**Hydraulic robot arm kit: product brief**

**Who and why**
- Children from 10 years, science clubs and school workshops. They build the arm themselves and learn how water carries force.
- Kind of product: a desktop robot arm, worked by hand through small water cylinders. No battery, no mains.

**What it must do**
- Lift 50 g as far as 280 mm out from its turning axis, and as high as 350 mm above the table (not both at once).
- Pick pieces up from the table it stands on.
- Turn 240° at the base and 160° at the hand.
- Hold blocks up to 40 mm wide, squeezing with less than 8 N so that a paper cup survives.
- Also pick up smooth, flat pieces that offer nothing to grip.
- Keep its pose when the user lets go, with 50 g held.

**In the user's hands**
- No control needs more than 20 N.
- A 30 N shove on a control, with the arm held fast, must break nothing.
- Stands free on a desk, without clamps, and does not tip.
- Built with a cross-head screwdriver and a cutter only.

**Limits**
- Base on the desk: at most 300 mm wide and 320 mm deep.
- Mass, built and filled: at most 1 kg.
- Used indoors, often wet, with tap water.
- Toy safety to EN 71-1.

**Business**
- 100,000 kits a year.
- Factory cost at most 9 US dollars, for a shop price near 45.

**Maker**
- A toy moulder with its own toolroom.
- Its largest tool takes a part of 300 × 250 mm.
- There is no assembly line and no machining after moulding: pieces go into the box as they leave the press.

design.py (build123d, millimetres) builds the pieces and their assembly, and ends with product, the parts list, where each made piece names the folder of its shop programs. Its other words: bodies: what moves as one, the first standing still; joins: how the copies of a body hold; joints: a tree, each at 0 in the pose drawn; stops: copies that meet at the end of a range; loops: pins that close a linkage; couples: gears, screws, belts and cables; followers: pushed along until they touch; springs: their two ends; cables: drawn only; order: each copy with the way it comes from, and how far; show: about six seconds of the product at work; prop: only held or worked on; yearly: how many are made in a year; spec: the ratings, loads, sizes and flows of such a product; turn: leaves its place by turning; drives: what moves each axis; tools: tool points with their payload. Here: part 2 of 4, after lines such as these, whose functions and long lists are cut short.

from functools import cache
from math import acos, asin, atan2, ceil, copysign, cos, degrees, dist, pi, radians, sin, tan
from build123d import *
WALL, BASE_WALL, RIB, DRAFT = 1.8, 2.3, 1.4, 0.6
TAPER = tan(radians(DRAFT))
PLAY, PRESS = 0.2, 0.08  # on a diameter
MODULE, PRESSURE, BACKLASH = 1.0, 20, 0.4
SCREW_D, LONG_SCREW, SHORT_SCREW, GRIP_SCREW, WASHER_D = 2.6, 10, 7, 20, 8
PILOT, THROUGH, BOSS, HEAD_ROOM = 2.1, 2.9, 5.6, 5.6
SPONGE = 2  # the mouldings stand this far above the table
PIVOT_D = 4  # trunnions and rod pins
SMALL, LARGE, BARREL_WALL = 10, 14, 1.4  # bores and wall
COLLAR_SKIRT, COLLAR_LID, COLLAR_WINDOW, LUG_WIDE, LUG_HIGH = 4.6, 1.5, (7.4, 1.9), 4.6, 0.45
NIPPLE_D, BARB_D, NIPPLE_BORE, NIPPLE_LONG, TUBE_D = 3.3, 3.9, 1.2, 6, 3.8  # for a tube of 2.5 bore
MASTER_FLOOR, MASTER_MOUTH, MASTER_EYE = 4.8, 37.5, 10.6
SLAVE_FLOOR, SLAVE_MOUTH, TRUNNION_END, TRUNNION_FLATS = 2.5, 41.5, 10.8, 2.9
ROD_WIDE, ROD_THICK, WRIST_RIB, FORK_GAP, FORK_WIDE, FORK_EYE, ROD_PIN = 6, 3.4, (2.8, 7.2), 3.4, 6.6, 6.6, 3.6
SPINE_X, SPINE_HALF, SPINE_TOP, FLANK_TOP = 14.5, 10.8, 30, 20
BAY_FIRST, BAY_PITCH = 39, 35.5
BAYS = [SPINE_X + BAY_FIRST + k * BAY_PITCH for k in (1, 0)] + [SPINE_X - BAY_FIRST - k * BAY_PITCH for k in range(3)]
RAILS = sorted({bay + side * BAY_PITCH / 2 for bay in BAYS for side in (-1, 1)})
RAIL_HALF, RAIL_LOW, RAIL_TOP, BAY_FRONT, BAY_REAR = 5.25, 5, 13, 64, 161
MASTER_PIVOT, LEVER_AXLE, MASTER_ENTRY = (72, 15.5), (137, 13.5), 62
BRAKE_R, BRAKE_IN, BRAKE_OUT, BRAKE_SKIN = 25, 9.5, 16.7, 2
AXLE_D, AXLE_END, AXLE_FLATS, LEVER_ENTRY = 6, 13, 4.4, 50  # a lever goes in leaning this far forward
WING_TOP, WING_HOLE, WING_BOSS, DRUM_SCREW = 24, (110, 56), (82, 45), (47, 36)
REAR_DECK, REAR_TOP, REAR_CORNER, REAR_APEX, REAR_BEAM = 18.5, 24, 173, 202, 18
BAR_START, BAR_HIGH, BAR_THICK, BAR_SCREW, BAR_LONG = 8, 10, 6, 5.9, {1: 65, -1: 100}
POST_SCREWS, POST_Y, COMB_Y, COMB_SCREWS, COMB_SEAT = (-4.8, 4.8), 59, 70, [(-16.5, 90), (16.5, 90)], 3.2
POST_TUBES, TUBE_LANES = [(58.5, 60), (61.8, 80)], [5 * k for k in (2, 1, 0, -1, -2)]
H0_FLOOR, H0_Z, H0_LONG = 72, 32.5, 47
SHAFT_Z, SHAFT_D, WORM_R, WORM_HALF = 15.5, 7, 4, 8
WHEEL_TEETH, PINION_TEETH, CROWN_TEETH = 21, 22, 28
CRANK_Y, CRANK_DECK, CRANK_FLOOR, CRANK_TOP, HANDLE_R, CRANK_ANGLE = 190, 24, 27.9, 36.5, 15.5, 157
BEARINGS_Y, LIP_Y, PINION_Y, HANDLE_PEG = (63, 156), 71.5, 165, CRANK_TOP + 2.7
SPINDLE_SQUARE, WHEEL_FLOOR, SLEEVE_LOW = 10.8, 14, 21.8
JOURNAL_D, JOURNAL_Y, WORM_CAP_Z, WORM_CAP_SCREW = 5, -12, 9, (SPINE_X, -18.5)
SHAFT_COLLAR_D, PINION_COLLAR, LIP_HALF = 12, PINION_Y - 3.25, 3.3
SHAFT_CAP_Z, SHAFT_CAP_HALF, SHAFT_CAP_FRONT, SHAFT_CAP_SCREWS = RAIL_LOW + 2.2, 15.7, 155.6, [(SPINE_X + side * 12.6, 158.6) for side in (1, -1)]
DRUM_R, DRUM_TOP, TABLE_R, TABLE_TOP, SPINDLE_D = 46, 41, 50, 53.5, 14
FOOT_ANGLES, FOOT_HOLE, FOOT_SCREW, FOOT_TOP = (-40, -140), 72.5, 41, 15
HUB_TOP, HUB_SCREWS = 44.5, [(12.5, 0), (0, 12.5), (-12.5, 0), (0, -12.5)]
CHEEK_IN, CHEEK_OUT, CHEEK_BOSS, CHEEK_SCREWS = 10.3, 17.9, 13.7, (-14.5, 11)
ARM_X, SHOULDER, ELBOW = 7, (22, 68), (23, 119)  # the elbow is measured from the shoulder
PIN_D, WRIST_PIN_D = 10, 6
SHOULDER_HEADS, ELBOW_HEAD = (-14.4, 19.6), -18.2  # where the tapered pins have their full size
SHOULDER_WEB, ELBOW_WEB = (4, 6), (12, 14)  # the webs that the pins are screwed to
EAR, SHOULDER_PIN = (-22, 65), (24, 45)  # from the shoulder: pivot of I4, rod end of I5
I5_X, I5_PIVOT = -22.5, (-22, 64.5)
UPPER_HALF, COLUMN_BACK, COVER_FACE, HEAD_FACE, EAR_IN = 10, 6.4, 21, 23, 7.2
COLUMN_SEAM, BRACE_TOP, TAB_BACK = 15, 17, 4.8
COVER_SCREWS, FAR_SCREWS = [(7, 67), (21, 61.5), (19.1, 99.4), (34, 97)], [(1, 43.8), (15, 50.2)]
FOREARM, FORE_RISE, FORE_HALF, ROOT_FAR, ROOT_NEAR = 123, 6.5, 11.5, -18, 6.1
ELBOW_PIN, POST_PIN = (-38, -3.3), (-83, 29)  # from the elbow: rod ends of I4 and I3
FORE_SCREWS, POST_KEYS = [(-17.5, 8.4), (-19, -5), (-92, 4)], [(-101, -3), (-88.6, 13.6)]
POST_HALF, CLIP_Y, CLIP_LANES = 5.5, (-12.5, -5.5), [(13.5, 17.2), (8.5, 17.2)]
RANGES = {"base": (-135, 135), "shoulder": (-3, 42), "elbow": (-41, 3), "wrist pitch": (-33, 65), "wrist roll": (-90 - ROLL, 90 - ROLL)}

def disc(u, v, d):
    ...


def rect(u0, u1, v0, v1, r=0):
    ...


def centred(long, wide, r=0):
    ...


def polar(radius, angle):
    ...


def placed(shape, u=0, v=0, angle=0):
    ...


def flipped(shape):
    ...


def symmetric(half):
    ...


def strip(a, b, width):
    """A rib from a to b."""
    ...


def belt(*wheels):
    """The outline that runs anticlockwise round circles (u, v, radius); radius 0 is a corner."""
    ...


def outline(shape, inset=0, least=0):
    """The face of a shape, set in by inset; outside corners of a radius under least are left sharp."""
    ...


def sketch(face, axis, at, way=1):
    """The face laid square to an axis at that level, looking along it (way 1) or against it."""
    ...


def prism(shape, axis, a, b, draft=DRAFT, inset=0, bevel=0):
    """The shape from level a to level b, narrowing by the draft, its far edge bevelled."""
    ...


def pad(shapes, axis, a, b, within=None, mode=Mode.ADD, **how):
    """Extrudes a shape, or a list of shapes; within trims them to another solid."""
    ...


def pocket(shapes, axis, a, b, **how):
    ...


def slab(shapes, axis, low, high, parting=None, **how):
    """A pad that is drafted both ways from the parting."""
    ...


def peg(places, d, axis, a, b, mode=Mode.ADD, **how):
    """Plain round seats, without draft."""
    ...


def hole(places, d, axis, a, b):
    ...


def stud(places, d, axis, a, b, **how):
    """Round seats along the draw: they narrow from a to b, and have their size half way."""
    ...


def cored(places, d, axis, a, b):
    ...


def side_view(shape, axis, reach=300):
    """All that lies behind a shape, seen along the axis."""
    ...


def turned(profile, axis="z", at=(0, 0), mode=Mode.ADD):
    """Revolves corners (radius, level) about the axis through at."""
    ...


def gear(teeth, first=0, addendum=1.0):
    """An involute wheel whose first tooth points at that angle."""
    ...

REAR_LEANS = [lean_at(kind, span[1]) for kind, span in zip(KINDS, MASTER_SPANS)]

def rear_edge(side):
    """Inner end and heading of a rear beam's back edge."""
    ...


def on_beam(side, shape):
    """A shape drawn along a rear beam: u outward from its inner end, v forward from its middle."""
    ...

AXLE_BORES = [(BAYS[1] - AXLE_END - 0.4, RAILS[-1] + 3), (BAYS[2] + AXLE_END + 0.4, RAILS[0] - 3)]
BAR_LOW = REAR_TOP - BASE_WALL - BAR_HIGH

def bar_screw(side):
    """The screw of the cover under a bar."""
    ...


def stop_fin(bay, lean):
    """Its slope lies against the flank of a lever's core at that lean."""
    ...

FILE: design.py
@cache
def make_console():
    left, right = RAILS[0] - 1.5, RAILS[-1] + 1.5
    axle_y, axle_z = LEVER_AXLE
    wing = [(30.5, 49.8, 44), (44.5, 22.5), (57, 22.5), (84, 33.5), (120.8, 50, 3), (116, 66, 3), (102, 64), (76, 56.6), (52, 56.3)]
    slope = lambda drop: side_view(symmetric([(130, -1), (130, 11.5 - drop), (95, 15 - drop), (92, 21 - drop), (70, 21.5 - drop), (50, WING_TOP - drop)]), "y")
    arch = lambda r: side_view(belt((axle_y, axle_z, r), (axle_y - r - 0.4, 0, 0), (axle_y + r + 0.4, 0, 0)), "x")
    walls = [rect(*sorted((bay + side * BRAKE_IN, bay + side * BRAKE_OUT)), axle_y - 27, BAY_REAR + 1) for bay in BAYS for side in (-1, 1)]
    rails = [rect(max(x - RAIL_HALF, left), min(x + RAIL_HALF, right), BAY_FRONT - 2, axle_y - BRAKE_R + 2.5) for x in RAILS]
    spine = lambda half, front, rear, r=0: rect(SPINE_X - half, SPINE_X + half, front, rear, r)
    flank = BAY_FIRST - BAY_PITCH + BRAKE_OUT
    decks, beams = [], []
    for side in (1, -1):
        inner, outer, heading = rear_edge(side)
        across = REAR_BEAM / abs(cos(radians(heading)))
        meet = outer[0] - side * (across - REAR_CORNER + BAY_REAR) / abs(tan(radians(heading)))
        decks.append([(inner[0], BAY_REAR), (outer[0], BAY_REAR), outer, inner])
        beams.append([(inner[0], REAR_APEX - across), (meet, BAY_REAR), (outer[0], BAY_REAR), outer, inner])
    with BuildPart() as part:
        # Outside: wings, decks, rails, brake walls, spine
        pad(symmetric(wing), "z", SPONGE, WING_TOP + 1, within=slope(0))
        pad([(left, 63), (-75, 50), (75, 50), (right, 62), (right, BAY_FRONT + 1), (left, BAY_FRONT + 1)], "z", RAIL_LOW, RAIL_TOP - 0.5)
        pad(rect(-10, 10, 52, BAY_FRONT + 0.5), "z", RAIL_LOW, WING_TOP)
        pad(rails, "z", RAIL_LOW, RAIL_TOP)
        pad(walls, "z", RAIL_LOW, axle_z + BRAKE_R + 1, within=arch(BRAKE_R))
        for edge, face in ((left, BAYS[-1] - BRAKE_OUT + 1), (right, BAYS[0] + BRAKE_OUT - 1)):  # sill and bearing boss of each outer wall
            pad(rect(*sorted((edge, face)), axle_y - BRAKE_R, BAY_REAR + 1), "z", RAIL_LOW, 9.5)
            pad(rect(*sorted(((edge + face) / 2, face)), axle_y - 6, axle_y + 6), "z", 9, axle_z + 6, within=side_view(belt((*LEVER_AXLE, 4.6), (axle_y - 4.8, 8, 0), (axle_y + 4.8, 8, 0)), "x"))
        pad(spine(flank, 54, BAY_REAR + 1), "z", RAIL_LOW, FLANK_TOP)
        pad(spine(SPINE_HALF, 51, PINION_Y - 2), "z", RAIL_LOW, SPINE_TOP, within=side_view([(50, 0), (170, 0), (170, SPINE_TOP), (71, SPINE_TOP), (65, WING_TOP), (50, WING_TOP)], "x"))
        pad(decks, "z", SPONGE, REAR_DECK)
        pad(beams, "z", SPONGE, REAR_TOP)
        pad([disc(SPINE_X, CRANK_Y, 39), spine(17, BAY_REAR - 0.5, CRANK_Y)], "z", SPONGE, CRANK_DECK)
        pad([strip((side * 43, 50.5), (side * 66, 52.5), 2.4) for side in (1, -1)], "z", 21, 27, bevel=0.5)
        tip = [(86, 33.4), (121.7, 49.4, 3.5), (116.7, 66.8, 3.5), (101.8, 63.6)]
        pad([tip, flipped(tip)], "z", SPONGE, 7, bevel=0.6)
        # Cored from below
        pocket(symmetric([(86, 0), (79, 5.5)]), "y", 15, 70, draft=0)
        pocket(symmetric(wing), "z", SPONGE, WING_TOP, inset=BASE_WALL, within=slope(BASE_WALL + 0.2))
        pocket([[(x, 53.3), (side * 74, 53.3), (side * 101, 59.6), (side * 101, 62.6), (x, 62.6)] for x, side in ((-11.6, -1), (36, 1))], "z", SPONGE, RAIL_TOP - 2.9)
        pocket(rect(-8.2, 8, 53.2, 62.7), "z", SPONGE, WING_TOP - WALL)
        pocket([rect(r[0][0], r[1][0], BAY_FRONT - 1, axle_y - BRAKE_R + 0.5) for r in rails], "z", SPONGE, RAIL_TOP - BASE_WALL, inset=BRAKE_SKIN + 0.2)
        pocket(walls, "z", RAIL_LOW, axle_z + BRAKE_R, inset=BRAKE_SKIN, within=arch(BRAKE_R - BASE_WALL))
        pocket(decks, "z", SPONGE, REAR_DECK - BASE_WALL, inset=BASE_WALL)
        pocket(beams, "z", SPONGE, REAR_TOP - BASE_WALL, inset=BASE_WALL + 0.2)
        pocket(disc(SPINE_X, CRANK_Y, 34), "z", SPONGE, CRANK_DECK - BASE_WALL, within=side_view(rect(180.8, 220, 0, 30), "x"))
        # Truss under each flank of the spine
        near, far, step = SPINE_HALF + 0.5, flank - BASE_WALL, 10
        truss = [[(SPINE_X + side * a, y - step + 2.3), (SPINE_X + side * a, y + step - 2.3), (SPINE_X + side * (b + (a - b) * 0.14), y)]
                 for side in (-1, 1) for k, y in enumerate(range(68, 160, step)) if y < 156 for a, b in [(near, far) if k % 2 else (far, near)]]
        truss += [[(SPINE_X + side * near, a), (SPINE_X + side * near, b), (SPINE_X + side * far, b), (SPINE_X + side * far, c)] for side, a, b, c in ((1, 150.4, 160, 158), (-1, 150.4, 160, 158), (1, 65.6, 56.6, 58))]
        pocket(truss, "z", RAIL_LOW, FLANK_TOP - BASE_WALL)
        # The spine's channel and the pinion's window
        pocket(spine(SPINE_HALF - 1.7, 53, 70), "z", SPONGE, WING_TOP - WALL)
        pocket(spine(SPINE_HALF - 1.7, BAY_FRONT, 150), "z", SPONGE, SPINE_TOP + 1)
        pocket(spine(SPINE_HALF - 1.7, 149, PINION_Y), "z", SPONGE, SPINE_TOP - WALL)
        pocket(spine(14.6, PINION_Y - 2, 179.2, 1), "z", SPONGE, SPINE_TOP + 1)
        # Upper half bearings of the worm shaft, and lips that it clicks past
        pad([spine(SPINE_HALF - 1, y - 1, y + 1) for y in BEARINGS_Y], "z", WING_TOP - 1, SHAFT_Z - 6)
        pad(spine(SPINE_HALF - 1, BEARINGS_Y[1] - 1, BEARINGS_Y[1] + 1), "z", WING_TOP - 1, SPINE_TOP - 1)
        pocket(slot_below(SPINE_X, SHAFT_Z, SHAFT_D + PLAY), "y", 44, BEARINGS_Y[0] + 1.5, draft=0)
        pocket(slot_below(SPINE_X, SHAFT_Z, SHAFT_D + PLAY), "y", BEARINGS_Y[1] - 1.5, BEARINGS_Y[1] + 1.5, draft=0)
        lip = [(SPINE_HALF - 1, 14.6), (LIP_HALF, 14.6), (LIP_HALF, 13.2), (4.4, 11.8), (SPINE_HALF - 1, 11.8)]
        pad([placed(lip, SPINE_X), placed(flipped(lip), SPINE_X)], "y", LIP_Y - 1, LIP_Y + 1, draft=0)
        hole([(SPINE_X, SHAFT_Z)], SHAFT_D + PLAY, "y", LIP_Y - 1.5, LIP_Y + 1.5)
        # Seat and screw bosses of the shaft's cap
        pad([disc(*at, BOSS) for at in SHAFT_CAP_SCREWS], "z", FLANK_TOP - 1, SHAFT_CAP_Z)
        pocket(spine(SHAFT_CAP_HALF + PLAY, SHAFT_CAP_FRONT - PLAY, PINION_Y - 0.8), "z", SPONGE, SHAFT_CAP_Z)
        cored(SHAFT_CAP_SCREWS, PILOT, "z", SHAFT_CAP_Z, RAIL_LOW + LONG_SCREW + 1.5)
        # Cradle and clips of the relief cylinder
        r = SMALL / 2 + BARREL_WALL
        pad([spine(SPINE_HALF - 1, y, y + 2) for y in (H0_FLOOR + 5, H0_FLOOR + H0_LONG - COLLAR_SKIRT - 2.2, 132)], "z", 22, SPINE_TOP - 0.5)
        hole([(SPINE_X, H0_Z)], 2 * r + 0.05, "y", H0_FLOOR, H0_FLOOR + H0_LONG)
        clip = [(SPINE_HALF - 1, 24), (SPINE_HALF - 1, 26), (r + 1.4, 26), (r + 1.1, 37), (r - 0.3, 37), (r - 0.75, 36), (r - 0.7, 35.5), (r + 0.05, 33.6), (r + 0.2, 24)]
        for shape in (clip, flipped(clip)):
            pad(rect(0, 30, 88, 102), "z", 23, 40, within=side_view(placed(shape, SPINE_X), "y"))
        # Pegs for the master cylinders
        lug = side_view(belt((*MASTER_PIVOT, 6.5), (MASTER_PIVOT[0] - 7.6, 11.5, 0), (MASTER_PIVOT[0] + 6.8, 11.5, 0))[:2] + [(MASTER_PIVOT[0] - 7.6, 11.5), (MASTER_PIVOT[0] + 6.8, 11.5)], "x")
        pad([rect(*sorted((bay + side * (MASTER_EYE + 0.2), bay + side * 14.8)), 64, 80) for bay in BAYS for side in (-1, 1)], "z", 11.5, 23, within=lug)
        flats = side_view(placed(rect(-1.6, 1.6, -3, 3), *MASTER_PIVOT, MASTER_ENTRY), "x")  # the barrel's jaws pass them only when it is raised
        add([prism(disc(*MASTER_PIVOT, PIVOT_D), "x", bay + side * 12, bay + side * 4.5, draft=0, bevel=0.3) & flats for bay in BAYS for side in (-1, 1)])
        # Lever bearings: the axle's flats pass the throats only at the angle of entry
        throat = placed(symmetric([(AXLE_FLATS / 2 + 0.1, 0), (AXLE_FLATS / 2 + 0.15, -4.5), (3.1, -9)]), *LEVER_AXLE)
        for a, b in AXLE_BORES:
            hole([LEVER_AXLE], AXLE_D + PLAY, "x", a, b)
        add([prism(throat, "x", bay - AXLE_END - 0.4, bay + AXLE_END + 0.4, draft=0) for bay in BAYS], mode=Mode.SUBTRACT)
        # Ramps at the foot of the brake walls, which squeeze the pads in; a fin behind each lever ends its pull
        pocket([placed(symmetric([(BRAKE_IN + 1.15, RAIL_LOW - 0.5), (BRAKE_IN - 0.15, RAIL_LOW + 4)]), bay) for bay in BAYS], "y", axle_y - 23, axle_y - 8, draft=0)
        add([stop_fin(bay, lean) for bay, lean in zip(BAYS, REAR_LEANS)])
        # Grooves along the inner rails, reliefs beside the collars, panels in the rear decks
        pocket([rect(x - 1.3, x + 1.3, BAY_FRONT + 1.5, axle_y - BRAKE_R - 2) for x in (RAILS[1], RAILS[2], RAILS[-2])], "z", RAIL_TOP + 0.1, RAIL_TOP - 0.8)
        pocket([placed(symmetric([(12, 90), (13.2, 92), (13.2, 105), (12, 107)]), bay) for bay in BAYS], "z", RAIL_TOP + 0.1, RAIL_TOP - 1.2)
        pocket([[(SPINE_X + side * 21, 164.5), (tip, 164.5), (SPINE_X + side * 21, 174)] for side, tip in ((1, 58), (-1, -46))], "z", REAR_DECK + 0.1, REAR_DECK - 0.6)
        pocket([disc(SPINE_X + side * 26, 167.6, 2.4) for side in (1, -1)], "z", REAR_DECK, REAR_DECK - BASE_WALL - 0.5)
        # Wings: ribs, screw bosses, dishes, foot holes and slits
        for side in (1, -1):
            at = lambda x, y: (side * x, y)
            ribs = [strip(at(*a), at(*b), RIB) for a, b in (((58, 23.5), (58, 54.5)), ((70, 29), (70, 54.5)), ((98, 41), (93.5, 60.5)))]
            pad(ribs, "z", WING_TOP, SPONGE + 2, within=slope(1))
            pad(disc(*at(*DRUM_SCREW), BOSS + 0.6), "z", WING_TOP - 1, 8)
            cored([at(*DRUM_SCREW)], PILOT, "z", 8, WING_TOP - 2.5)
            pad(disc(*at(*WING_BOSS), 21.4), "z", 20.5, 16.4)
            pocket(disc(*at(*WING_BOSS), 18.4), "z", 23, 18.2, draft=8)
            pad(disc(*at(*WING_BOSS), 12.6), "z", 18.2, 21, bevel=0.5)
            pocket(disc(*at(*WING_BOSS), 9), "z", 16.4, 19.2)
            foot_hole(at(*WING_HOLE), slope(1))
            pocket(strip(at(97.6, 50.6), at(103.6, 53.2), 1.5), "z", 17, 10.4)
            pocket(placed(rect(45, 70, -8.4, 8.4), angle=degrees(atan2(DRUM_SCREW[1], side * DRUM_SCREW[0]))), "z", SPONGE, 8)  # the drum's lug
            pocket([strip(at(50, 22), at(50, 23.5), 4), strip(at(66.4, 25.3), at(65.7, 27), 4)], "z", 25, 20.5)
        # Rear beams: a pocket for each iron bar, under slots
        for side, slots in ((1, ((18, 52),)), (-1, ((14, 46), (56, 88)))):
            bar = rect(BAR_START, BAR_START + BAR_LONG[side], -BAR_THICK / 2, BAR_THICK / 2)
            pad(on_beam(side, bar), "z", REAR_TOP - 1, BAR_LOW, inset=-1.7)
            pad(disc(*bar_screw(side), BOSS + 0.4), "z", REAR_TOP - 1.2, BAR_LOW)
            pocket(on_beam(side, bar), "z", BAR_LOW, BAR_LOW + BAR_HIGH, inset=-0.2)
            cored([bar_screw(side)], PILOT, "z", BAR_LOW, BAR_LOW + SHORT_SCREW + 1.5)
            pocket([on_beam(side, [(a, -1.4), (b, -1.4), (b + 2, 1.4), (a - 2, 1.4)]) for a, b in slots], "z", REAR_TOP + 0.1, REAR_TOP - BASE_WALL - 0.1)
            pocket([on_beam(side, disc(u, -4.5, 3)) for u in (slots[0][0] - 5, slots[-1][1] + 5)], "z", REAR_TOP + 0.1, REAR_TOP - 0.6)
        # Crank post, and screw holes for the tube post
        stud([(SPINE_X, CRANK_Y)], 7, "z", CRANK_DECK, 33, bevel=0.4)
        cored([(SPINE_X, CRANK_Y)], PILOT, "z", 33, CRANK_DECK - 0.2)
        hole([(x, POST_Y) for x in POST_SCREWS], THROUGH, "z", WING_TOP - WALL - 1, WING_TOP + 1)
    return part.part


def slot_below(u, v, d):
    """A half bearing that is open downward."""
    return belt((u, v, d / 2), (u - d / 2 - 0.2, v - 14, 0), (u + d / 2 + 0.2, v - 14, 0))


def foot_hole(at, roof):
    """A counterbored hole on a boss that reaches down to the sponge foot."""
    pad(disc(*at, 10.4), "z", FOOT_TOP, SPONGE, within=roof)
    pocket(disc(*at, 7.4), "z", FOOT_TOP + 1, SPONGE + 2.5)
    hole([at], 4, "z", SPONGE, FOOT_TOP)


@cache
def make_bar_cover():
    """Keeps a bar in its pocket. Its length lies along x, and its screw toward -y."""
    with BuildPart() as part:
        pad(rect(-20, 20, -BAR_SCREW - 2.8, 6.2, 1.5), "z", 0, -WALL)
        pocket([rect(4, 17, -2.6, 2.6), rect(-17, -4, -2.6, 2.6)], "z", -WALL, 0)
        hole([(0, -BAR_SCREW)], THROUGH, "z", -WALL, 0)
    return part.part


@cache
def make_bar(side):
    """Counterweight; it lies flat on z = 0, its length along y."""
    with BuildPart() as part:
        pad(centred(BAR_HIGH, BAR_LONG[side], 2.5), "z", 0, BAR_THICK, draft=0)
    return part.part


# ---------------------------------------------------------------- Base drive
SHAFT_SQUARE, SHAFT_END = rect(-1.9, 1.9, -1.9, 1.9), PINION_Y + 10


@cache
def make_worm_shaft():
    """It lies along y, the worm's middle at the origin. The worm is right-handed, with one start."""
    lead, tip = pi * MODULE, WORM_R + MODULE
    with BuildPart() as part:
        turned([(0, -WORM_HALF), (tip - 1, -WORM_HALF), (tip, 1 - WORM_HALF), (tip, WORM_HALF - 1), (tip - 1, WORM_HALF), (0, WORM_HALF)], "y")
        flank = lambda r: (lead + BACKLASH / 2) / 4 + (r - WORM_R) * tan(radians(PRESSURE))
        groove = sketch(outline([(-r, side * flank(r)) for r, side in ((WORM_R - 1.25, -1), (WORM_R - 1.25, 1), (tip + 0.2, 1), (tip + 0.2, -1))]), "z", 0)
        turn = Solid.sweep(groove, Wire([Plane((0, 0, 0), x_dir=(-1, 0, 0), z_dir=(0, 1, 0)) * Edge.make_helix(lead, lead, WORM_R)]), is_frenet=True)
        for k in range(-3, 3):
            add(Pos(0, k * lead) * turn, mode=Mode.SUBTRACT)
        turned([(0, JOURNAL_Y - 2), (2, JOURNAL_Y - 2), (JOURNAL_D / 2, JOURNAL_Y - 1.5), (JOURNAL_D / 2, WORM_HALF + 2), (0, WORM_HALF + 2)], "y")
        r = SHAFT_D / 2
        pad(rect(-r + 0.05, r - 0.05, -0.8, 0.8), "y", WORM_HALF + 1, PINION_Y - 3.3, draft=0)
        pad(rect(-0.8, 0.8, -r + 0.1, r - 0.1), "y", WORM_HALF + 1, PINION_Y - 3.3, draft=0)
        for y in (*BEARINGS_Y, LIP_Y, 146, 35, 93, 120):
            turned([(0, y - 1.15), (r, y - 1.1), (r, y + 1.1), (0, y + 1.15)], "y")
        for y in (BEARINGS_Y[1] - 1.65, BEARINGS_Y[1] + 1.65, PINION_COLLAR):  # collars on both sides of the rear bearing; the pinion's runs in the cap
            turned([(0, y - 0.62), (SHAFT_COLLAR_D / 2, y - 0.47), (SHAFT_COLLAR_D / 2, y + 0.47), (0, y + 0.62)], "y")
        pad(SHAFT_SQUARE, "y", PINION_Y - 3, SHAFT_END, bevel=0.4)
        hole([(0, 0)], 2.4, "y", JOURNAL_Y - 2, WORM_HALF)
    return part.part


@cache
def make_shaft_cap():
    """The lower half bearing next to the pinion, which holds it up in the crank's crown. The spine's channel centres its saddle."""
    with BuildPart() as part:
        pad(rect(SPINE_X - SHAFT_CAP_HALF, SPINE_X + SHAFT_CAP_HALF, SHAFT_CAP_FRONT, PINION_COLLAR + 1.5, 1), "z", SHAFT_CAP_Z, RAIL_LOW)
        pad(placed(centred(2 * SPINE_HALF - 3.7, 2.2), SPINE_X, PINION_COLLAR), "z", SHAFT_CAP_Z, SHAFT_Z - 0.5, bevel=0.4)
        hole([(SPINE_X, SHAFT_Z)], SHAFT_COLLAR_D + PLAY, "y", PINION_COLLAR - 2, PINION_COLLAR + 2)
        hole(SHAFT_CAP_SCREWS, THROUGH, "z", RAIL_LOW, SHAFT_CAP_Z)
    return part.part


@cache
def make_pinion():
    with BuildPart() as part:
        pad(disc(0, 0, 22), "y", 9, 0, bevel=0.5)
        extrude(sketch(gear(PINION_TEETH, 90), "y", 9), 4)
        pocket(disc(0, 0, 16), "y", 0, 11)
        pad(disc(0, 0, 8.4), "y", 11, -2.6)
        pocket(SHAFT_SQUARE, "y", -3, 10.5, inset=PRESS / 2)
    return part.part


@cache
def make_crank():
    """A dished disc with a crown of teeth below; the handle's peg lies toward +x."""
    pitch_z, radius = SHAFT_Z + PINION_TEETH * MODULE / 2, CROWN_TEETH * MODULE / 2
    with BuildPart() as part:
        turned([(3.65, CRANK_DECK + 0.1), (5.2, CRANK_DECK + 0.1), (5.3, CRANK_FLOOR), (17.5, CRANK_FLOOR), (17.4, 33), (15.3, 35.5), (13.6, 35.5), (13.3, 29.8), (5.3, 29.8), (5.2, 32.8), (3.55, 32.8)])
        pad([placed(rect(5, 13.8, -0.6, 0.6), angle=a) for a in range(60, 301, 30)], "z", 29.5, 32.5)
        tooth = prism([(-0.95, CRANK_FLOOR + 0.1), (-0.2, pitch_z - 0.75), (0.2, pitch_z - 0.75), (0.95, CRANK_FLOOR + 0.1)], "x", radius - 0.5, radius + 1.5, draft=0)
        add([Rot(0, 0, 270 - CRANK_ANGLE + 360 * (k + 0.5) / CROWN_TEETH) * tooth for k in range(CROWN_TEETH)])
        pad(disc(HANDLE_R, 0, 17), "z", CRANK_FLOOR, CRANK_TOP)
        pocket(disc(HANDLE_R, 0, 13), "z", CRANK_TOP, 29.8)
        pad(disc(HANDLE_R, 0, 5.6), "z", 29.8, HANDLE_PEG)
        cored([(HANDLE_R, 0)], PILOT, "z", HANDLE_PEG, HANDLE_PEG - 9)
    return part.part


@cache
def make_handle():
    """It turns on the crank's peg, under a washer-head screw."""
    with BuildPart() as part:
        pad([(0, -8, 8), (9.3, -2.8, 1.4), (9.3, 2.8, 1.4), (0, 8, 8), (-9.3, 2.8, 1.4), (-9.3, -2.8, 1.4)], "z", 0, 17.5, bevel=0.8)
        pocket(disc(0, 0, 8.7), "z", 17.5, 2.4)
        hole([(0, 0)], 5.7, "z", 0, 3)
        pocket([rect(5.7, 7.7, -2, 2, 0.6), rect(-7.7, -5.7, -2, 2, 0.6)], "z", 0, 15)
    return part.part


@cache
def make_worm_wheel():
    half = SPINDLE_SQUARE / 2 + 0.05
    with BuildPart() as part:
        extrude(sketch(gear(WHEEL_TEETH), "z", SHAFT_Z - 3), 6)
        turned([(0, SHAFT_Z - 3), (6, SHAFT_Z - 3), (6.1, 8), (7.6, 8), (7.7, SHAFT_Z - 3), (8.4, SHAFT_Z + 3), (8.3, SLEEVE_LOW - 0.2), (0, SLEEVE_LOW - 0.2)])
        pocket(rect(-half, half, -half, half, 2.5), "z", WHEEL_FLOOR, SLEEVE_LOW, draft=0)
        hole([(0, 0)], THROUGH, "z", 8, SLEEVE_LOW)
    return part.part


@cache
def make_spindle():
    """The turret's hub: a flange for the turntable, a journal, and a square for the worm wheel."""
    half = SPINDLE_SQUARE / 2
    with BuildPart() as part:
        pad(disc(0, 0, 23), "z", HUB_TOP, HUB_TOP - 2.8)
        pad([disc(*at, 6.6) for at in HUB_SCREWS], "z", HUB_TOP, HUB_TOP - 2.8)
        turned([(0, HUB_TOP - 1), (SPINDLE_D / 2, HUB_TOP - 1), (SPINDLE_D / 2 - (HUB_TOP - SLEEVE_LOW - 1.5) * TAPER, SLEEVE_LOW + 0.5), (SPINDLE_D / 2 - 0.7, SLEEVE_LOW), (0, SLEEVE_LOW)])
        pad(rect(-half, half, -half, half, 2.5), "z", SLEEVE_LOW, WHEEL_FLOOR)
        pocket(disc(0, 0, 9.6), "z", HUB_TOP, SLEEVE_LOW + 1)
        pocket(disc(0, 0, 7.6), "z", SLEEVE_LOW + 1, WHEEL_FLOOR + 1.6)
        pad(disc(0, 0, 5.2), "z", WHEEL_FLOOR + 1, SLEEVE_LOW)
        cored([(0, 0)], PILOT, "z", WHEEL_FLOOR, SLEEVE_LOW)
        hole(HUB_SCREWS, THROUGH, "z", HUB_TOP - 3, HUB_TOP)
    return part.part


# ---------------------------------------------------------------- Turret
STOP_LUG = rect(38, 44, -1.5, 1.5)


@cache
def make_drum():
    at_feet = lambda shape: [placed(shape, angle=a) for a in FOOT_ANGLES]
    lugs = [degrees(atan2(DRUM_SCREW[1], side * DRUM_SCREW[0])) for side in (1, -1)]
    with BuildPart() as part:
        turned([(0, SPONGE), (DRUM_R, SPONGE, 1.5), (DRUM_R + 1.2, 35.5), (TABLE_R - 0.7, 36), (TABLE_R - 0.62, DRUM_TOP), (0, DRUM_TOP)])
        pad([placed(rect(44, TABLE_R - 1.2, -3, 3), angle=a) for a in (0, -90, 180)], "z", 36.5, SPONGE + 0.5, draft=0.9)  # pilasters
        pad(at_feet(rect(43, 55.4, -11.7, 11.7)), "z", DRUM_TOP, FOOT_TOP, draft=0.8)
        pad([placed(rect(42, 60, -8.6, 8.6), angle=a) for a in lugs], "z", DRUM_TOP, 7, within=prism(disc(0, 0, 2 * TABLE_R - 0.4), "z", 7, DRUM_TOP))  # over the lugs
        turned([(0, SPONGE + BASE_WALL), (DRUM_R - BASE_WALL, SPONGE + BASE_WALL, 1), (DRUM_R + 1.2 - BASE_WALL, 37.5), (DRUM_R + 1.4, 38), (DRUM_R + 1.5, DRUM_TOP), (0, DRUM_TOP)], mode=Mode.SUBTRACT)
        pocket(at_feet(rect(40, 53.8, -10, 10)), "z", DRUM_TOP, FOOT_TOP + BASE_WALL, draft=0.8)
        pocket([placed(rect(40, 47.2, -6.8, 6.8), angle=a) for a in lugs], "z", DRUM_TOP, 9.8)
        # Housings of the feet, the worm and its wheel; the sleeve; ribs; two taller ribs end the travel
        pad(at_feet(rect(30.5, 45, -11.6, 11.6)), "z", SPONGE + 1, FOOT_TOP + BASE_WALL)
        inside = prism(disc(0, 0, 2 * DRUM_R - 0.6), "z", 0, 50, draft=0)
        pad([disc(0, 0, 31), rect(SPINE_X - 7.7, SPINE_X + 7.7, -24.4, 50)], "z", SPONGE + 1, SLEEVE_LOW + BASE_WALL, within=inside)
        pad(disc(0, 0, SPINDLE_D + 2 * BASE_WALL + 0.4), "z", SLEEVE_LOW + 1, HUB_TOP - 3)
        pad([placed(rect(8, DRUM_R - 0.1, -1.2, 1.2), angle=a) for a in (0, -90, 180, 90)], "z", SPONGE + 1, 37)
        pad([strip((0, 21), (side * 29, 35), 2.2) for side in (1, -1)], "z", SPONGE + 1, 36.8)
        pad(at_feet(rect(8, 33, -1.2, 1.2)), "z", SPONGE + 1, 37)
        pad(at_feet(rect(32, 54.4, -0.8, 0.8)), "z", FOOT_TOP + 1, 36.9)
        stop = rect(17, DRUM_R - 0.2, 1.15, 3.25)
        pad([placed(stop, angle=RANGES["base"][1] - 90), flipped(placed(stop, angle=RANGES["base"][1] - 90))], "z", SPONGE + 1, DRUM_TOP - 0.5)
        pad([disc(*polar(FOOT_SCREW, a), BOSS + 0.4) for a in FOOT_ANGLES], "z", FOOT_TOP + 1, 37.2)
        pad([placed(rect(44.2, 65.5, -8.2, 8.2, 2), angle=a) for a in lugs], "z", 8, SPONGE)
        # From below
        pocket([disc(0, 0, 27.4), rect(SPINE_X - 5.9, SPINE_X + 5.9, -22.6, 55)], "z", SPONGE, SLEEVE_LOW)
        pad([rect(SPINE_X - 6.5, SPINE_X + 6.5, JOURNAL_Y - 1.2, JOURNAL_Y + 1.2), disc(*WORM_CAP_SCREW, BOSS + 0.2)], "z", SLEEVE_LOW + 1, WORM_CAP_Z)
        pocket(slot_below(SPINE_X, SHAFT_Z, JOURNAL_D + PLAY), "y", JOURNAL_Y - 1.5, JOURNAL_Y + 1.5, draft=0)
        cored([WORM_CAP_SCREW], PILOT, "z", WORM_CAP_Z, SLEEVE_LOW - 1)
        pocket(at_feet(rect(32.3, 57, -9.8, 9.8)), "z", SPONGE, FOOT_TOP)
        pocket([placed(rect(46.6, 63.9, -6.6, 6.6, 1), angle=a) for a in lugs], "z", SPONGE, 6.2)
        pocket(disc(0, 0, SPINDLE_D + PLAY), "z", HUB_TOP - 1, SLEEVE_LOW)
        cored([polar(FOOT_SCREW, a) for a in FOOT_ANGLES], PILOT, "z", FOOT_TOP, 24.5)
        pocket([disc(*polar(FOOT_SCREW, a), 2.8) for a in FOOT_ANGLES], "z", 37.2, 26)
        hole([(side * DRUM_SCREW[0], DRUM_SCREW[1]) for side in (1, -1)], THROUGH, "z", SPONGE, 8)
    return part.part


@cache
def make_worm_cap():
    """The lower half of the worm's bearing; without it the worm would dive out of mesh."""
    with BuildPart() as part:
        pad(rect(SPINE_X - 5.6, SPINE_X + 5.6, -22.2, JOURNAL_Y + 2, 1), "z", WORM_CAP_Z, WORM_CAP_Z - 2.2)
        pad(placed(centred(JOURNAL_D, 2.4), SPINE_X, JOURNAL_Y), "z", WORM_CAP_Z, SHAFT_Z - 1.5)
        hole([(SPINE_X, SHAFT_Z)], JOURNAL_D + PLAY, "y", JOURNAL_Y - 2, JOURNAL_Y + 2)
        hole([WORM_CAP_SCREW], THROUGH, "z", WORM_CAP_Z - 3, WORM_CAP_Z)
    return part.part


@cache
def make_foot():
    """It lies along +x, measured from the base axis."""
    slope = lambda drop: side_view([(20, 0), (90, 0), (90, 10 - drop), (55, FOOT_TOP - drop), (20, FOOT_TOP - drop)], "y")
    plan = [(32.5, -9.6), (53, -9.6), (80, -8.4, 3), (80, 8.4, 3), (53, 9.6), (32.5, 9.6)]
    with BuildPart() as part:
        pad(plan, "z", SPONGE, FOOT_TOP + 1, within=slope(0))
        pad([(54, -10.3), (80.8, -9.2, 3.5), (80.8, 9.2, 3.5), (54, 10.3)], "z", SPONGE, 7, bevel=0.6)
        pocket(plan, "z", SPONGE, FOOT_TOP, inset=WALL, within=slope(BASE_WALL))
        pad([rect(x, x + RIB, -8.3, 8.3) for x in (48, 64.5)], "z", FOOT_TOP, SPONGE, within=slope(1))
        foot_hole((FOOT_HOLE, 0), slope(1))
        pocket(rect(56, 63.5, -0.8, 0.8), "z", FOOT_TOP + 1, 9.4)
        hole([(FOOT_SCREW, 0)], THROUGH, "z", 10, FOOT_TOP + 1)
    return part.part


def cheek_screws():
    return [(ARM_X + side * CHEEK_BOSS, SHOULDER[0] + y) for side in (1, -1) for y in CHEEK_SCREWS]


@cache
def make_turntable():
    roof = TABLE_TOP - WALL
    y, z = I5_PIVOT
    with BuildPart() as part:
        turned([(0, roof), (46.3, roof), (48.1, 50), (48.3, DRUM_TOP + 0.05), (TABLE_R + 0.6, DRUM_TOP + 0.05), (TABLE_R + 0.55, 43), (TABLE_R, 43.4), (TABLE_R - 0.1, 50.8, 2), (45.6, 55, 2),
                (39, 55), (38.3, TABLE_TOP), (0, TABLE_TOP)])
        pocket([(-60, -60), (-17, -60), (-10, -30), (26, 3), (26, 60), (-60, 60)], "z", 56, TABLE_TOP)
        # Posts for the shoulder cylinder; its flatted trunnions lock in as it is laid back
        post = side_view([(y - 8.5, 52), (y + 11, 52), (y + 4.2, z + 6), (y - 5, z + 6), (y - 7.6, z + 1)], "x")
        pad([rect(*sorted((I5_X + side * EAR_IN, I5_X + side * TRUNNION_END)), y - 10, y + 12) for side in (1, -1)], "z", TABLE_TOP - 0.5, z + 7, within=post)
        hole([I5_PIVOT], PIVOT_D + PLAY, "x", I5_X - 12, I5_X + 12)
        pocket(placed(symmetric([(TRUNNION_FLATS / 2 + 0.1, 0), (TRUNNION_FLATS / 2 + 0.15, 2.4), (2.4, 7)]), y, z), "x", I5_X - 12, I5_X + 12, draft=0)
        # Slots, and below: bosses for the spindle, ribs, the stop lug
        pad(rect(26.8, 34.6, 9, 33, 1), "z", TABLE_TOP, 55.2, within=prism(disc(0, 0, 90), "z", 50, 60, draft=0))
        pocket([[(28.4, 11), (33, 11), (33, 27), (28.4, 32)], rect(I5_X - 2.6, I5_X + 2.6, -28, 20)], "z", 56, 47)
        pad([disc(*at, BOSS + 0.4) for at in HUB_SCREWS], "z", roof + 0.5, HUB_TOP)
        pad([placed(rect(12, 48.6, -0.7, 0.7), angle=a) for a in (-10, -50, -90, 90, 165)], "z", roof + 0.1, HUB_TOP, within=prism(disc(0, 0, 97.4), "z", 40, 51.5, draft=0).fuse(prism(disc(0, 0, 93), "z", 50, 53, draft=0)))
        pad(placed(STOP_LUG, angle=-90), "z", roof + 0.5, 38)
        cored(HUB_SCREWS, PILOT, "z", HUB_TOP, TABLE_TOP - 1)
        hole(cheek_screws(), THROUGH, "z", roof - 0.5, TABLE_TOP + 1)
    return part.part


@cache
def make_cheek(side):
    """A bearing of the shoulder, drawn about the shoulder's axis."""
    floor, x = TABLE_TOP - SHOULDER[1], lambda v: side * v
    shape = belt((0, 0, 19.6), (-22, floor, 0), (16, floor, 0))
    with BuildPart() as part:
        pad(shape, "x", x(CHEEK_IN), x(15.8), bevel=0.6)
        pad(belt((0, 0, 17), (-18.5, floor + 0.1, 0), (15.4, floor + 0.1, 0)), "x", x(15.2), x(CHEEK_OUT), bevel=0.5)
        pad([(-29, floor), (-20.6, floor), (-20.6, floor + 4), (-28.5, floor + 2.6)], "x", x(CHEEK_IN), x(2.5))  # toe
        pad([(-24, floor), (17, floor), (16.8, floor + 2.4), (-22, floor + 2.4)], "x", x(CHEEK_IN), x(18.8), bevel=0.7)
        pocket(belt((0, 0, 15.2), (-15.2, -8, 0), (14.2, -8, 0)), "x", x(CHEEK_OUT), x(CHEEK_OUT - 0.9))
        pocket(shape, "x", x(CHEEK_IN), x(14), inset=WALL)
        pad(disc(0, 0, 20), "x", x(14.5), x(CHEEK_IN))
        peg([(x(CHEEK_BOSS), y) for y in CHEEK_SCREWS], BOSS, "z", floor + 0.5, floor + 10.4)
        pocket(disc(0, 0, 16.6), "x", x(CHEEK_OUT), x(14.2))
        hole([(0, 0)], PIN_D + PLAY, "x", x(CHEEK_IN), x(CHEEK_OUT))
        cored([(x(CHEEK_BOSS), y) for y in CHEEK_SCREWS], PILOT, "z", floor, floor + 9)
    return part.part


@cache
def make_tube_post():
    """It carries a grooved plate that the comb clamps the five tubes on."""
    with BuildPart() as part:
        front = side_view([(POST_Y - 4.2, 20), (POST_Y + 4, 20), (POST_Y + 4, 60), (COMB_Y - 2, 84), (COMB_Y - 2, 112), (COMB_Y - 7, 112), (POST_Y - 3.2, 84)], "x")
        slab(rect(-9, 9, WING_TOP, 110), "y", POST_Y - 6, COMB_Y, parting=POST_Y, within=front)
        pad(symmetric([(19.8, 86, 2), (19.8, 96, 2), (13.2, 98), (13.2, 111, 1)]), "y", COMB_Y - 4.4, COMB_Y)
        pad([disc(*at, BOSS) for at in COMB_SCREWS], "y", COMB_Y - 4.4, COMB_Y - 7.6)
        pocket([rect(-7.2, 7.2, a, b) for a, b in ((WING_TOP + 11.5, 55.5), (64.5, 75.5), (84.5, 108))], "y", POST_Y - 6, COMB_Y - 3,
               within=side_view([(40, 20), (POST_Y + 2.2, 20), (POST_Y + 2.2, 60.3), (COMB_Y - 3.8, 84.3), (COMB_Y - 3.8, 120), (40, 120)], "x"))
        pocket(rect(-1.4, 1.4, WING_TOP + 1.8, WING_TOP + 12), "y", POST_Y - 6, POST_Y + 2.2)
        for at in POST_TUBES:
            turned([(0, -10.6), (3.8, -10.5), (3.8, 10.5), (0, 10.6)], "x", at)
        cored(POST_TUBES, 4.8, "x", 11, -11)
        hole([(x, COMB_Y + 0.5) for x in TUBE_LANES], TUBE_D + 0.1, "z", 84, 113)
        cored(COMB_SCREWS, PILOT, "y", COMB_Y, COMB_Y - 7.6)
        cored([(x, POST_Y) for x in POST_SCREWS], PILOT, "z", WING_TOP, WING_TOP + 9.5)
    return part.part


@cache
def make_comb():
    with BuildPart() as part:
        frame = symmetric([(13.4, 116), (13.4, 86, 1), (17, 83.5, 1), (19.6, 86, 1), (19.6, 119, 2), (16, 123.5, 2)])
        pad(frame, "y", COMB_Y, COMB_Y + 5.6, bevel=0.7)
        pad([disc(*at, 7.6) for at in COMB_SCREWS], "y", COMB_Y, COMB_Y + 5.5)
        pad(rect(-14, 14, 106, 108.4), "y", COMB_Y + 2, COMB_Y + 5)  # squeezes the tubes by 0.4 in their grooves
        pad(rect(-14, 14, 115, 117), "y", COMB_Y + 2.5, COMB_Y + 5)
        hole([(x, COMB_Y + 0.5) for x in TUBE_LANES], TUBE_D + 0.1, "z", 112, 125)
        pocket([rect(x - 1, x + 1, 110, 119) for x in TUBE_LANES], "y", COMB_Y + 6, COMB_Y)
        pocket([rect(*sorted((side * 14.8, side * 18)), a, b) for side in (1, -1) for a, b in ((95, 104.5), (106, 120))], "y", COMB_Y, COMB_Y + 3.8)
        cored(COMB_SCREWS, HEAD_ROOM - 0.4, "y", COMB_Y + 5.6, COMB_Y + COMB_SEAT)
        hole(COMB_SCREWS, THROUGH, "y", COMB_Y, COMB_Y + 5)
    return part.part


@cache
def make_binder():
    """A comb that clips over five tubes; they run along y."""
    with BuildPart() as part:
        slab(symmetric([(13.6, -3, 0.8), (14.4, 0), (14.4, 2), (12.4, 3.9, 1)]), "y", -2.6, 2.6, draft=0)
        hole([(x, 0) for x in TUBE_LANES], TUBE_D, "y", -3, 3)
        pocket([rect(x - 1.5, x + 1.5, -4, 0) for x in TUBE_LANES], "y", -3, 3, draft=0)
    return part.part


# ---------------------------------------------------------------- Upper arm, drawn about the shoulder's axis
BLOCK = belt((0, 0, 11.5), (16.5, 8, 0), (19, 40, 0), (24.5, 55, 0), (-1.5, 60, 0), (-6, 48, 0), (-16.5, 30, 0), (-19, 9, 3))
EAR_SHAPE = belt((*EAR, 10), (-5.4, 47.6, 0), (1.6, 65, 0))
COLUMN = [(-6, 48), (19, 40), (41, 100), (15, 104)]
BRACKET_TAB = placed(rect(-3.4, 9, -3.4, 3.4, 1), *COVER_SCREWS[-1], -20)


def under_seam():
    """All that lies under the seam between column and cover, which rises toward the head."""
    return Rot(-9, 0, 0) * side_view([(0, 30), (COLUMN_SEAM, 30), (COLUMN_SEAM, 96), (COVER_FACE - 2.1, 103), (COVER_FACE - 2.1, 110), (0, 110)], "y")

@cache
def make_upper_arm():
    with BuildPart() as part:
        pad(BLOCK, "x", UPPER_HALF, -UPPER_HALF, bevel=1.2)
        head = belt((41, 100, 0), (*ELBOW, 13), (15, 104, 0))
        pad([*COLUMN[:2], *head], "x", UPPER_HALF, COLUMN_BACK)
        pad(head, "x", UPPER_HALF, HEAD_FACE, bevel=1.6)
        pad(COLUMN, "x", UPPER_HALF, COVER_FACE, within=under_seam())
        pad(strip((4.6, 77.4), (9.2, 89.6), 3), "x", UPPER_HALF, 7.8, bevel=0.4)  # the ledge at the end of the cover's tab
        pocket(BLOCK, "x", COLUMN_SEAM, WALL - UPPER_HALF, inset=WALL)
        pocket([(-2, 58.6), (24, 53.6), (41.7, 101.9), (15.7, 105.9)], "x", HEAD_FACE, COLUMN_BACK + WALL, inset=WALL - 0.1)
        # Hub and ribs
        pad(disc(0, 0, PIN_D + 4.4), "x", 1 - UPPER_HALF, UPPER_HALF)
        ribs = [((0, 6), (5, 34.5)), ((-6, 1.5), (-16.9, 14)), ((5, 4), (15.8, 14)), ((-15.4, 28), (17.8, 38.3))]
        pad([strip(a, b, RIB + 0.2) for a, b in ribs], "x", 1 - UPPER_HALF, UPPER_HALF - 1.5)
        pad(strip((-0.6, 59), (17.8, 38.3), WALL), "x", 1 - UPPER_HALF, UPPER_HALF - 0.4)
        # The cover's bosses fit in four braced sockets, which closes the column into a box against twisting
        pad([disc(*at, BOSS + 3) for at in COVER_SCREWS], "x", COLUMN_BACK + 1, COLUMN_SEAM)
        pad([strip(COVER_SCREWS[k], COVER_SCREWS[3 - k], WALL) for k in (0, 1)], "x", COLUMN_BACK + 1, BRACE_TOP)
        pad(strip(COVER_SCREWS[0], (5.4, 58), WALL), "x", COLUMN_BACK + 1, COLUMN_SEAM)
        pocket([disc(*at, BOSS + 0.16) for at in COVER_SCREWS], "x", COVER_FACE - 1, COLUMN_BACK + WALL)
        # Pin seats
        for at, face, web in zip(((0, 0), (0, 0), ELBOW), (*SHOULDER_HEADS, ELBOW_HEAD), (*SHOULDER_WEB, ELBOW_WEB[0])):
            pocket(disc(*at, PIN_D + 0.1), "x", face, web)
        pocket(disc(*ELBOW, 17.4), "x", HEAD_FACE, ELBOW_WEB[1])
        ring = prism(disc(*ELBOW, 22.4), "x", COLUMN_BACK, ELBOW_WEB[0]) - prism(disc(*ELBOW, 13.6), "x", ELBOW_WEB[0] + 1, COLUMN_BACK - 1)
        add(ring, mode=Mode.SUBTRACT)
        neck = prism([(14.9, 109.6), (16.4, 105.6), (38.4, 102.2), (35.2, 116), (26, 116)], "x", COLUMN_BACK, HEAD_FACE - 2.6)
        add(neck - prism(disc(*ELBOW, 21), "x", HEAD_FACE, COLUMN_BACK - 1), mode=Mode.SUBTRACT)
        pad([placed(rect(6, 12, -0.8, 0.8), *ELBOW, angle) for angle in (10, 90, 170)], "x", ELBOW_WEB[0] + 0.5, COLUMN_BACK + 0.2)
        spokes = [strip((19.8, 113.6), (15.8, 105), WALL), strip((27.4, 114.6), (39, 101.6), WALL), strip((24.2, 112.8), (27, 103), WALL)]
        add([prism(spoke, "x", HEAD_FACE - 2.4, COLUMN_BACK + 0.2) - prism(disc(*ELBOW, 17.5), "x", HEAD_FACE, ELBOW_WEB[1]) for spoke in spokes])
        hole([(0, 0), ELBOW, *COVER_SCREWS, *FAR_SCREWS], THROUGH, "x", -UPPER_HALF, HEAD_FACE)
    return part.part


def ear(side, face):
    """The bearing of the elbow cylinder's trunnion, and the ring that marks it outside."""
    shape = belt((*EAR, 10), (-8, 50, 0), (-3.6, 66.4, 0))
    pad(shape, "x", side * UPPER_HALF, side * EAR_IN)
    pocket(shape, "x", side * EAR_IN, side * (face - 2), inset=WALL)
    pad(disc(*EAR, 8), "x", side * (face - 1), side * EAR_IN)
    cored([EAR], PIVOT_D + PLAY, "x", side * EAR_IN, side * (face - 2))
    pocket(disc(*EAR, 11), "x", side * face, side * (face - 0.8), draft=20)
    pad(disc(*EAR, 8), "x", side * (face - 0.9), side * (face - 0.2), draft=20)


@cache
def make_near_cover():
    shape = [(-6, 48), (-14, 30), (-10, 25), (-2.5, 36), (12, 31.5), (11.2, 21.5), (15.6, 20), (19, 40), (40.9, 99.7), (14.9, 103.7)]
    slope = lambda drop: side_view([(0, 0), (11 - drop, 15), (COVER_FACE - drop, 42), (COVER_FACE - drop, 120), (0, 120)], "y")
    blend = lambda drop: Rot(-20, 0, 0) * side_view([(0, -37), (16.9 - drop, -37), (19.6 - drop, -22), (19.6 - drop, -18), (0, -18)], "z")  # of the ear into the face
    with BuildPart() as part:
        pad(shape, "x", UPPER_HALF, COVER_FACE, bevel=1.2)
        pad(EAR_SHAPE, "x", UPPER_HALF, 17, bevel=1.2)
        pad(EAR_SHAPE, "x", 15, COVER_FACE, inset=1.3, within=blend(0))
        add(side_view([(11, 15), (COVER_FACE + 1, 45), (30, 45), (30, 15)], "y"), mode=Mode.SUBTRACT)
        pocket(shape, "x", UPPER_HALF, COVER_FACE, inset=1.6, within=slope(2.1))
        ear(1, 17)
        pocket([(-11, 54.6), (-4.85, 50.8), (-0.2, 63.2), (-8.4, 65.2)], "x", EAR_IN, COVER_FACE, within=blend(2.6))
        # Long groove with a slit in its floor, the catch on the front face, screw bosses
        pad(strip((8.2, 50), (24.8, 94), 10), "x", COVER_FACE - 1, COVER_FACE - 3.8)
        pocket(strip((8.6, 51), (24.4, 93), 8.4), "x", COVER_FACE, COVER_FACE - 2.2, draft=45)
        pocket(strip((13.9, 65), (22, 86.5), 2.6), "x", COVER_FACE, UPPER_HALF)
        pad(strip((4.4, 77), (9.3, 90), 2.4), "x", UPPER_HALF, 17.5, bevel=0.4)
        pocket(COLUMN, "x", UPPER_HALF - 1, COVER_FACE, inset=-0.2, within=under_seam())  # it sits on the column's rim
        pad([disc(*at, BOSS) for at in COVER_SCREWS], "x", COVER_FACE - 1, COLUMN_BACK + WALL)
        cored(COVER_SCREWS, PILOT, "x", COLUMN_BACK + WALL, COVER_FACE - 3.4)
    return part.part


@cache
def make_far_cover():
    face, eye = 18.4, I5_X - ARM_X
    shape = belt((-6, 48, 0), (-5, 41, 0), (17, 37, 0), (*SHOULDER_PIN, 6.5), (23, 56, 0), (0.6, 65.6, 0))
    with BuildPart() as part:
        pad(shape, "x", -UPPER_HALF, -face, bevel=1.2)
        pad(EAR_SHAPE, "x", -UPPER_HALF, -14.4, bevel=1.2)
        pocket(shape, "x", -UPPER_HALF, WALL - face, inset=WALL)
        ear(-1, 14.4)
        pad([disc(*at, BOSS) for at in FAR_SCREWS], "x", 1 - face, -UPPER_HALF)
        cored(FAR_SCREWS, PILOT, "x", -UPPER_HALF, WALL - face)
        # Stud for the shoulder cylinder's rod
        pad(disc(*SHOULDER_PIN, 9.4), "x", 1 - face, eye + 5.2)
        stud([SHOULDER_PIN], 5.3, "x", eye + 6, eye - 5.2, bevel=0.3)
        pocket(disc(*SHOULDER_PIN, 5.6), "x", WALL - face, eye + 7)
        cored([SHOULDER_PIN], PILOT, "x", eye - 5.2, eye + 7)
    return part.part


@cache
def make_elbow_bracket():
    """A strut behind the elbow that fends the tubes off the joint."""
    shape = [(37.6, 90.2), (39.6, 87.4), (56, 104), (58.6, 113.4, 1.5), (36.2, 124.4), (36.8, 119.6), (47, 112.5), (41.15, 99.8)]
    with BuildPart() as part:
        slab(shape, "x", TAB_BACK, 16, parting=COLUMN_BACK)
        pad(BRACKET_TAB, "x", COLUMN_BACK, TAB_BACK)  # under the cover's upper screw
        for face, web in ((TAB_BACK, UPPER_HALF - 0.2), (16, UPPER_HALF + 1.8)):
            pocket([[(41, 91.4), (52.6, 103), (46.6, 106.6), (42.9, 98.6)], [(38.4, 120.4), (47.6, 114.1), (54, 114.1), (38.3, 121.7)]], "x", face, web)
            pocket(disc(51.8, 109, 6), "x", face, web)
        hole(COVER_SCREWS[-1:], THROUGH, "x", TAB_BACK, COLUMN_BACK)
    return part.part


def tube_pin(head_d, head, seat):
    """A hollow pin along x, with the seat of a screw in its floor."""
    tip = PIN_D / 2 - (seat - head) * TAPER
    turned([(head_d / 2 - 0.8, head - 2.6), (head_d / 2, head - 1.8), (head_d / 2, head), (PIN_D / 2, head), (tip, seat - 0.6), (tip - 0.6, seat),
            (THROUGH / 2, seat), (THROUGH / 2, seat - 2), (2.9, seat - 2), (3.3, head - 1.6), (4.2, head - 2.6)], "x")


@cache
def make_shoulder_pin():
    with BuildPart() as part:
        tube_pin(14, SHOULDER_HEADS[0], SHOULDER_WEB[0])
    return part.part


@cache
def make_shoulder_cap():
    with BuildPart() as part:
        seat, head = SHOULDER_WEB[1], SHOULDER_HEADS[1]
        tip = PIN_D / 2 - (head - seat) * TAPER
        turned([(PILOT / 2, seat), (tip - 0.6, seat), (tip, seat + 0.6), (PIN_D / 2, head - 0.8), (PIN_D / 2 - 0.8, head), (1.9, head), (1.8, 15), (PILOT / 2, 15)], "x")
    return part.part


@cache
def make_elbow_pin():
    with BuildPart() as part:
        tube_pin(18, ELBOW_HEAD, ELBOW_WEB[0])
    return part.part


@cache
def make_elbow_cap():
    with BuildPart() as part:
        seat = ELBOW_WEB[1]
        turned([(PILOT / 2, seat), (8, seat), (7.95, seat + 2.6, 0.8), (3.4, seat + 3), (3, seat + 7, 1), (PILOT / 2, seat + 7)], "x")
    return part.part


# ---------------------------------------------------------------- Forearm, drawn about the elbow's axis
FORE_SIDE = belt((-108, -8, 0), (-42, -8, 0), (-22, -12, 0), (0, 0, 13.5), (-24, 13.5, 0), (-32, 12, 0), (-95.5, 12, 0))
FORE_TIP = [(-110, -9.6), (-95, -9.6), (-82, 11), (-82, 18), (-93, 18)]


@cache
def make_forearm(side):
    """One shell. The near one steps in at the root to pass the upper arm's head; the far one swells there."""
    x = lambda v: side * v
    with BuildPart() as part:
        pad(FORE_SIDE, "x", 0, x(FORE_HALF), bevel=1.3)
        pad(FORE_TIP, "x", 0, x(13.6), bevel=1)
        pad(disc(ELBOW_PIN[0], -6, 15), "x", x(9.8), x(13.2), bevel=0.7)
        if side > 0:
            step = lambda drop: [(ROOT_NEAR - drop, 30), (ROOT_NEAR - drop, -23.5), (FORE_HALF + 0.5 - drop, -34), (30, -34), (30, 30)]
            add(side_view(step(0), "z") - prism(disc(ELBOW_PIN[0], -6, 15), "x", 9.8, 14), mode=Mode.SUBTRACT)
            add(prism(FORE_SIDE, "x", 0, FORE_HALF - WALL, inset=WALL) - side_view(step(WALL + 0.2), "z"), mode=Mode.SUBTRACT)
        else:
            swell = lambda drop: side_view([(1, 30), (1, -50), (-FORE_HALF + 1 + drop, -50), (ROOT_FAR - 0.5 + drop, -26), (-30, -26), (-30, 30)], "z")
            pad(FORE_SIDE, "x", 0, ROOT_FAR, bevel=1.3, within=swell(0))
            pocket(FORE_SIDE, "x", 0, WALL - FORE_HALF, inset=WALL)
            pocket(FORE_SIDE, "x", 0, ROOT_FAR + WALL, inset=WALL, within=swell(WALL + 0.2))
        pocket(FORE_TIP, "x", 0, x(13.6 - WALL), inset=WALL)
        roof = ROOT_NEAR - 1 if side > 0 else ROOT_FAR + 1
        # Elbow bearing, the disc that takes the cylinder's pin, screw bosses
        pad(disc(0, 0, PIN_D + 4.4), "x", roof, 0)
        pad(disc(*ELBOW_PIN, 7.6), "x", x(10.2) if side > 0 else ROOT_FAR, x(ROD_WIDE / 2 + 0.3), within=None if side > 0 else swell(1))
        pad([disc(*at, 8 if side > 0 else 7.4) for at in FORE_SCREWS[:2]], "x", roof, 0)
        pad(disc(*FORE_SCREWS[2], 8), "x", x(12), 0)
        pad([disc(*at, 5.4) for at in POST_KEYS], "x", x(12.5), x(POST_HALF + 0.1))
        pad(strip((-60, -7), (-60, 11), RIB), "x", x(10.5), x(1))
        # Openings for the rod, the wrist post and the clip's foot; a hood for the hand's tubes
        pocket(rect(-46, -27, -15, -5), "x", 0, x(ROD_WIDE / 2 + 0.3))
        pocket([(-112, -7.7), (-103, -7.7), (-99, 0), (-96.5, 8), (-90, 9.5), (-84.4, 9.5), (-84.4, 19), (-112, 19)], "x", 0, x(POST_HALF + 0.1))
        pocket([(-104, -7.7), (-93.5, -7.7), (-90, -1), (-97, -1), (-97, 3), (-104, 3)], "x", 0, x(POST_HALF + 0.1), within=side_view(rect(-120, -96.1, -20, 20), "x"))
        pocket(rect(CLIP_Y[0] - 0.1, CLIP_Y[1] + 0.1, 11, 14), "x", 0, x(2.1))
        pad([(-79, 11), (-56, 11), (-64, 17.7), (-78, 17.7)], "x", 0, x(1.3))
        pad(rect(-78, -64, 16.2, 17.7), "x", 0, x(10.5), bevel=0.4)
        pocket(disc(0, 0, PIN_D + PLAY), "x", ELBOW_HEAD, ROOT_NEAR + 1)
        cored([ELBOW_PIN], PIVOT_D + 0.15, "x", x(3), x(9.8))
        cored([ELBOW_PIN], 2.2, "x", x(16), x(9.8))
        peg(POST_KEYS, 3.8, "x", x(POST_HALF + 0.1), x(2.7), bevel=0.4)  # two pegs 21 apart keep the post from turning
        cored(POST_KEYS, 1.6, "x", x(2.7), x(11.8))
        pocket(rect(-85.4, -80, 10.4, 15.2, 0.8), "x", x(13.7), x(12.7))
        if side > 0:
            pocket([disc(*at, HEAD_ROOM) for at in FORE_SCREWS], "x", 14, 2.4, inset=-0.1)
            hole(FORE_SCREWS, THROUGH, "x", 0, 3)
        else:
            cored(FORE_SCREWS, PILOT, "x", 0, -9)
            pocket([disc(*at, 3) for at in FORE_SCREWS[:2]], "x", ROOT_FAR, -10.4)
            pocket(disc(*FORE_SCREWS[2], 4.4), "x", -13.6, -10.4)
    return part.part


@cache
def make_wrist_post():
    """A truss that carries the wrist's pin and the rod of its cylinder."""
    wrist, jaw_root = (-FOREARM, 0), (-86.6, 24.6)
    shape = belt((*wrist, 5.6), (-97.5, -6.6, 0), (-96.6, -1.5, 0), (-96.4, 8, 0), (-90, 9.8, 0), (-84.7, 9.8, 0), (-84.7, 20, 0), (*POST_PIN, 4.3), (-107, 7, 0))
    with BuildPart() as part:
        slab(shape, "x", -POST_HALF, POST_HALF)
        cells = [[(-118, -3.8), (-105, -4.6), (-107.6, 4.8), (-118, 3.8)], [(-105.6, 5.8), (-104.6, 1), (-98.2, 1), (-98.2, 9), (-101.4, 11.4)],
                 [(-100.2, 12.6), (-97, 10), (-88, 12), (-96, 17.6)], [(-94.8, 18.9), (-86.3, 12.9), (-86.3, 20.4), (-91, 23.2)]]
        for side in (1, -1):
            pocket(cells, "x", side * POST_HALF, side * 0.8)
            pad(disc(*POST_KEYS[1], 7.2), "x", 0, side * POST_HALF)
            cored([wrist], WRIST_PIN_D + PLAY, "x", side * POST_HALF, 0)
            cored(POST_KEYS, 3.85, "x", side * POST_HALF, 0)
            pocket([(-93, 24), (-78, 21.5), (-76, 36), (-93, 36)], "x", side * (POST_HALF + 0.1), side * 3)
            pocket(disc(*jaw_root, 3), "x", side * POST_HALF, 0)
            pocket(strip(POST_PIN, jaw_root, 1.2), "x", side * POST_HALF, 0)  # lets the rear jaw spring over the rod's pin
        hole([POST_PIN], PIVOT_D - 0.4 + PLAY, "x", -6, 6)
        pocket(placed(symmetric([(1.5, 0), (1.5, 1.6), (2.3, 5)]), *POST_PIN), "x", -6, 6, draft=0)
    return part.part


@cache
def make_tube_clip():
    with BuildPart() as part:
        shape = [(-4.6, 9.9), (4.1, 9.9), (4.1, 11.5), (2, 11.5), (2, 13.6), (6, 13.6), (6.4, 14), (16.6, 14, 0.6), (16.6, 19.2, 0.6), (7, 20.4), (5.5, 21.4), (-13.5, 21.4, 1), (-14.5, 13.6), (-2, 13.6), (-2, 11.5), (-4.6, 11.5)]
        slab(shape, "y", *CLIP_Y)
        pocket([rect(-12.2, -4.6, 15.2, 19.6), rect(-3.2, 4.6, 15.2, 19.6)], "y", CLIP_Y[1], CLIP_Y[0] + 1.6)
        slab([shape for x, z in CLIP_LANES for shape in (disc(x, z, TUBE_D), rect(x - 1.5, x + 1.5, z, 22))], "y", *CLIP_Y, draft=-DRAFT, mode=Mode.SUBTRACT)
    return part.part


# ---------------------------------------------------------------- Wrist link, drawn from the horn's pin along the cylinder
SEAM = [(-0.5, 0), (0.7, -1), (0.7, 1)]  # a fine groove in a face that looks toward +x
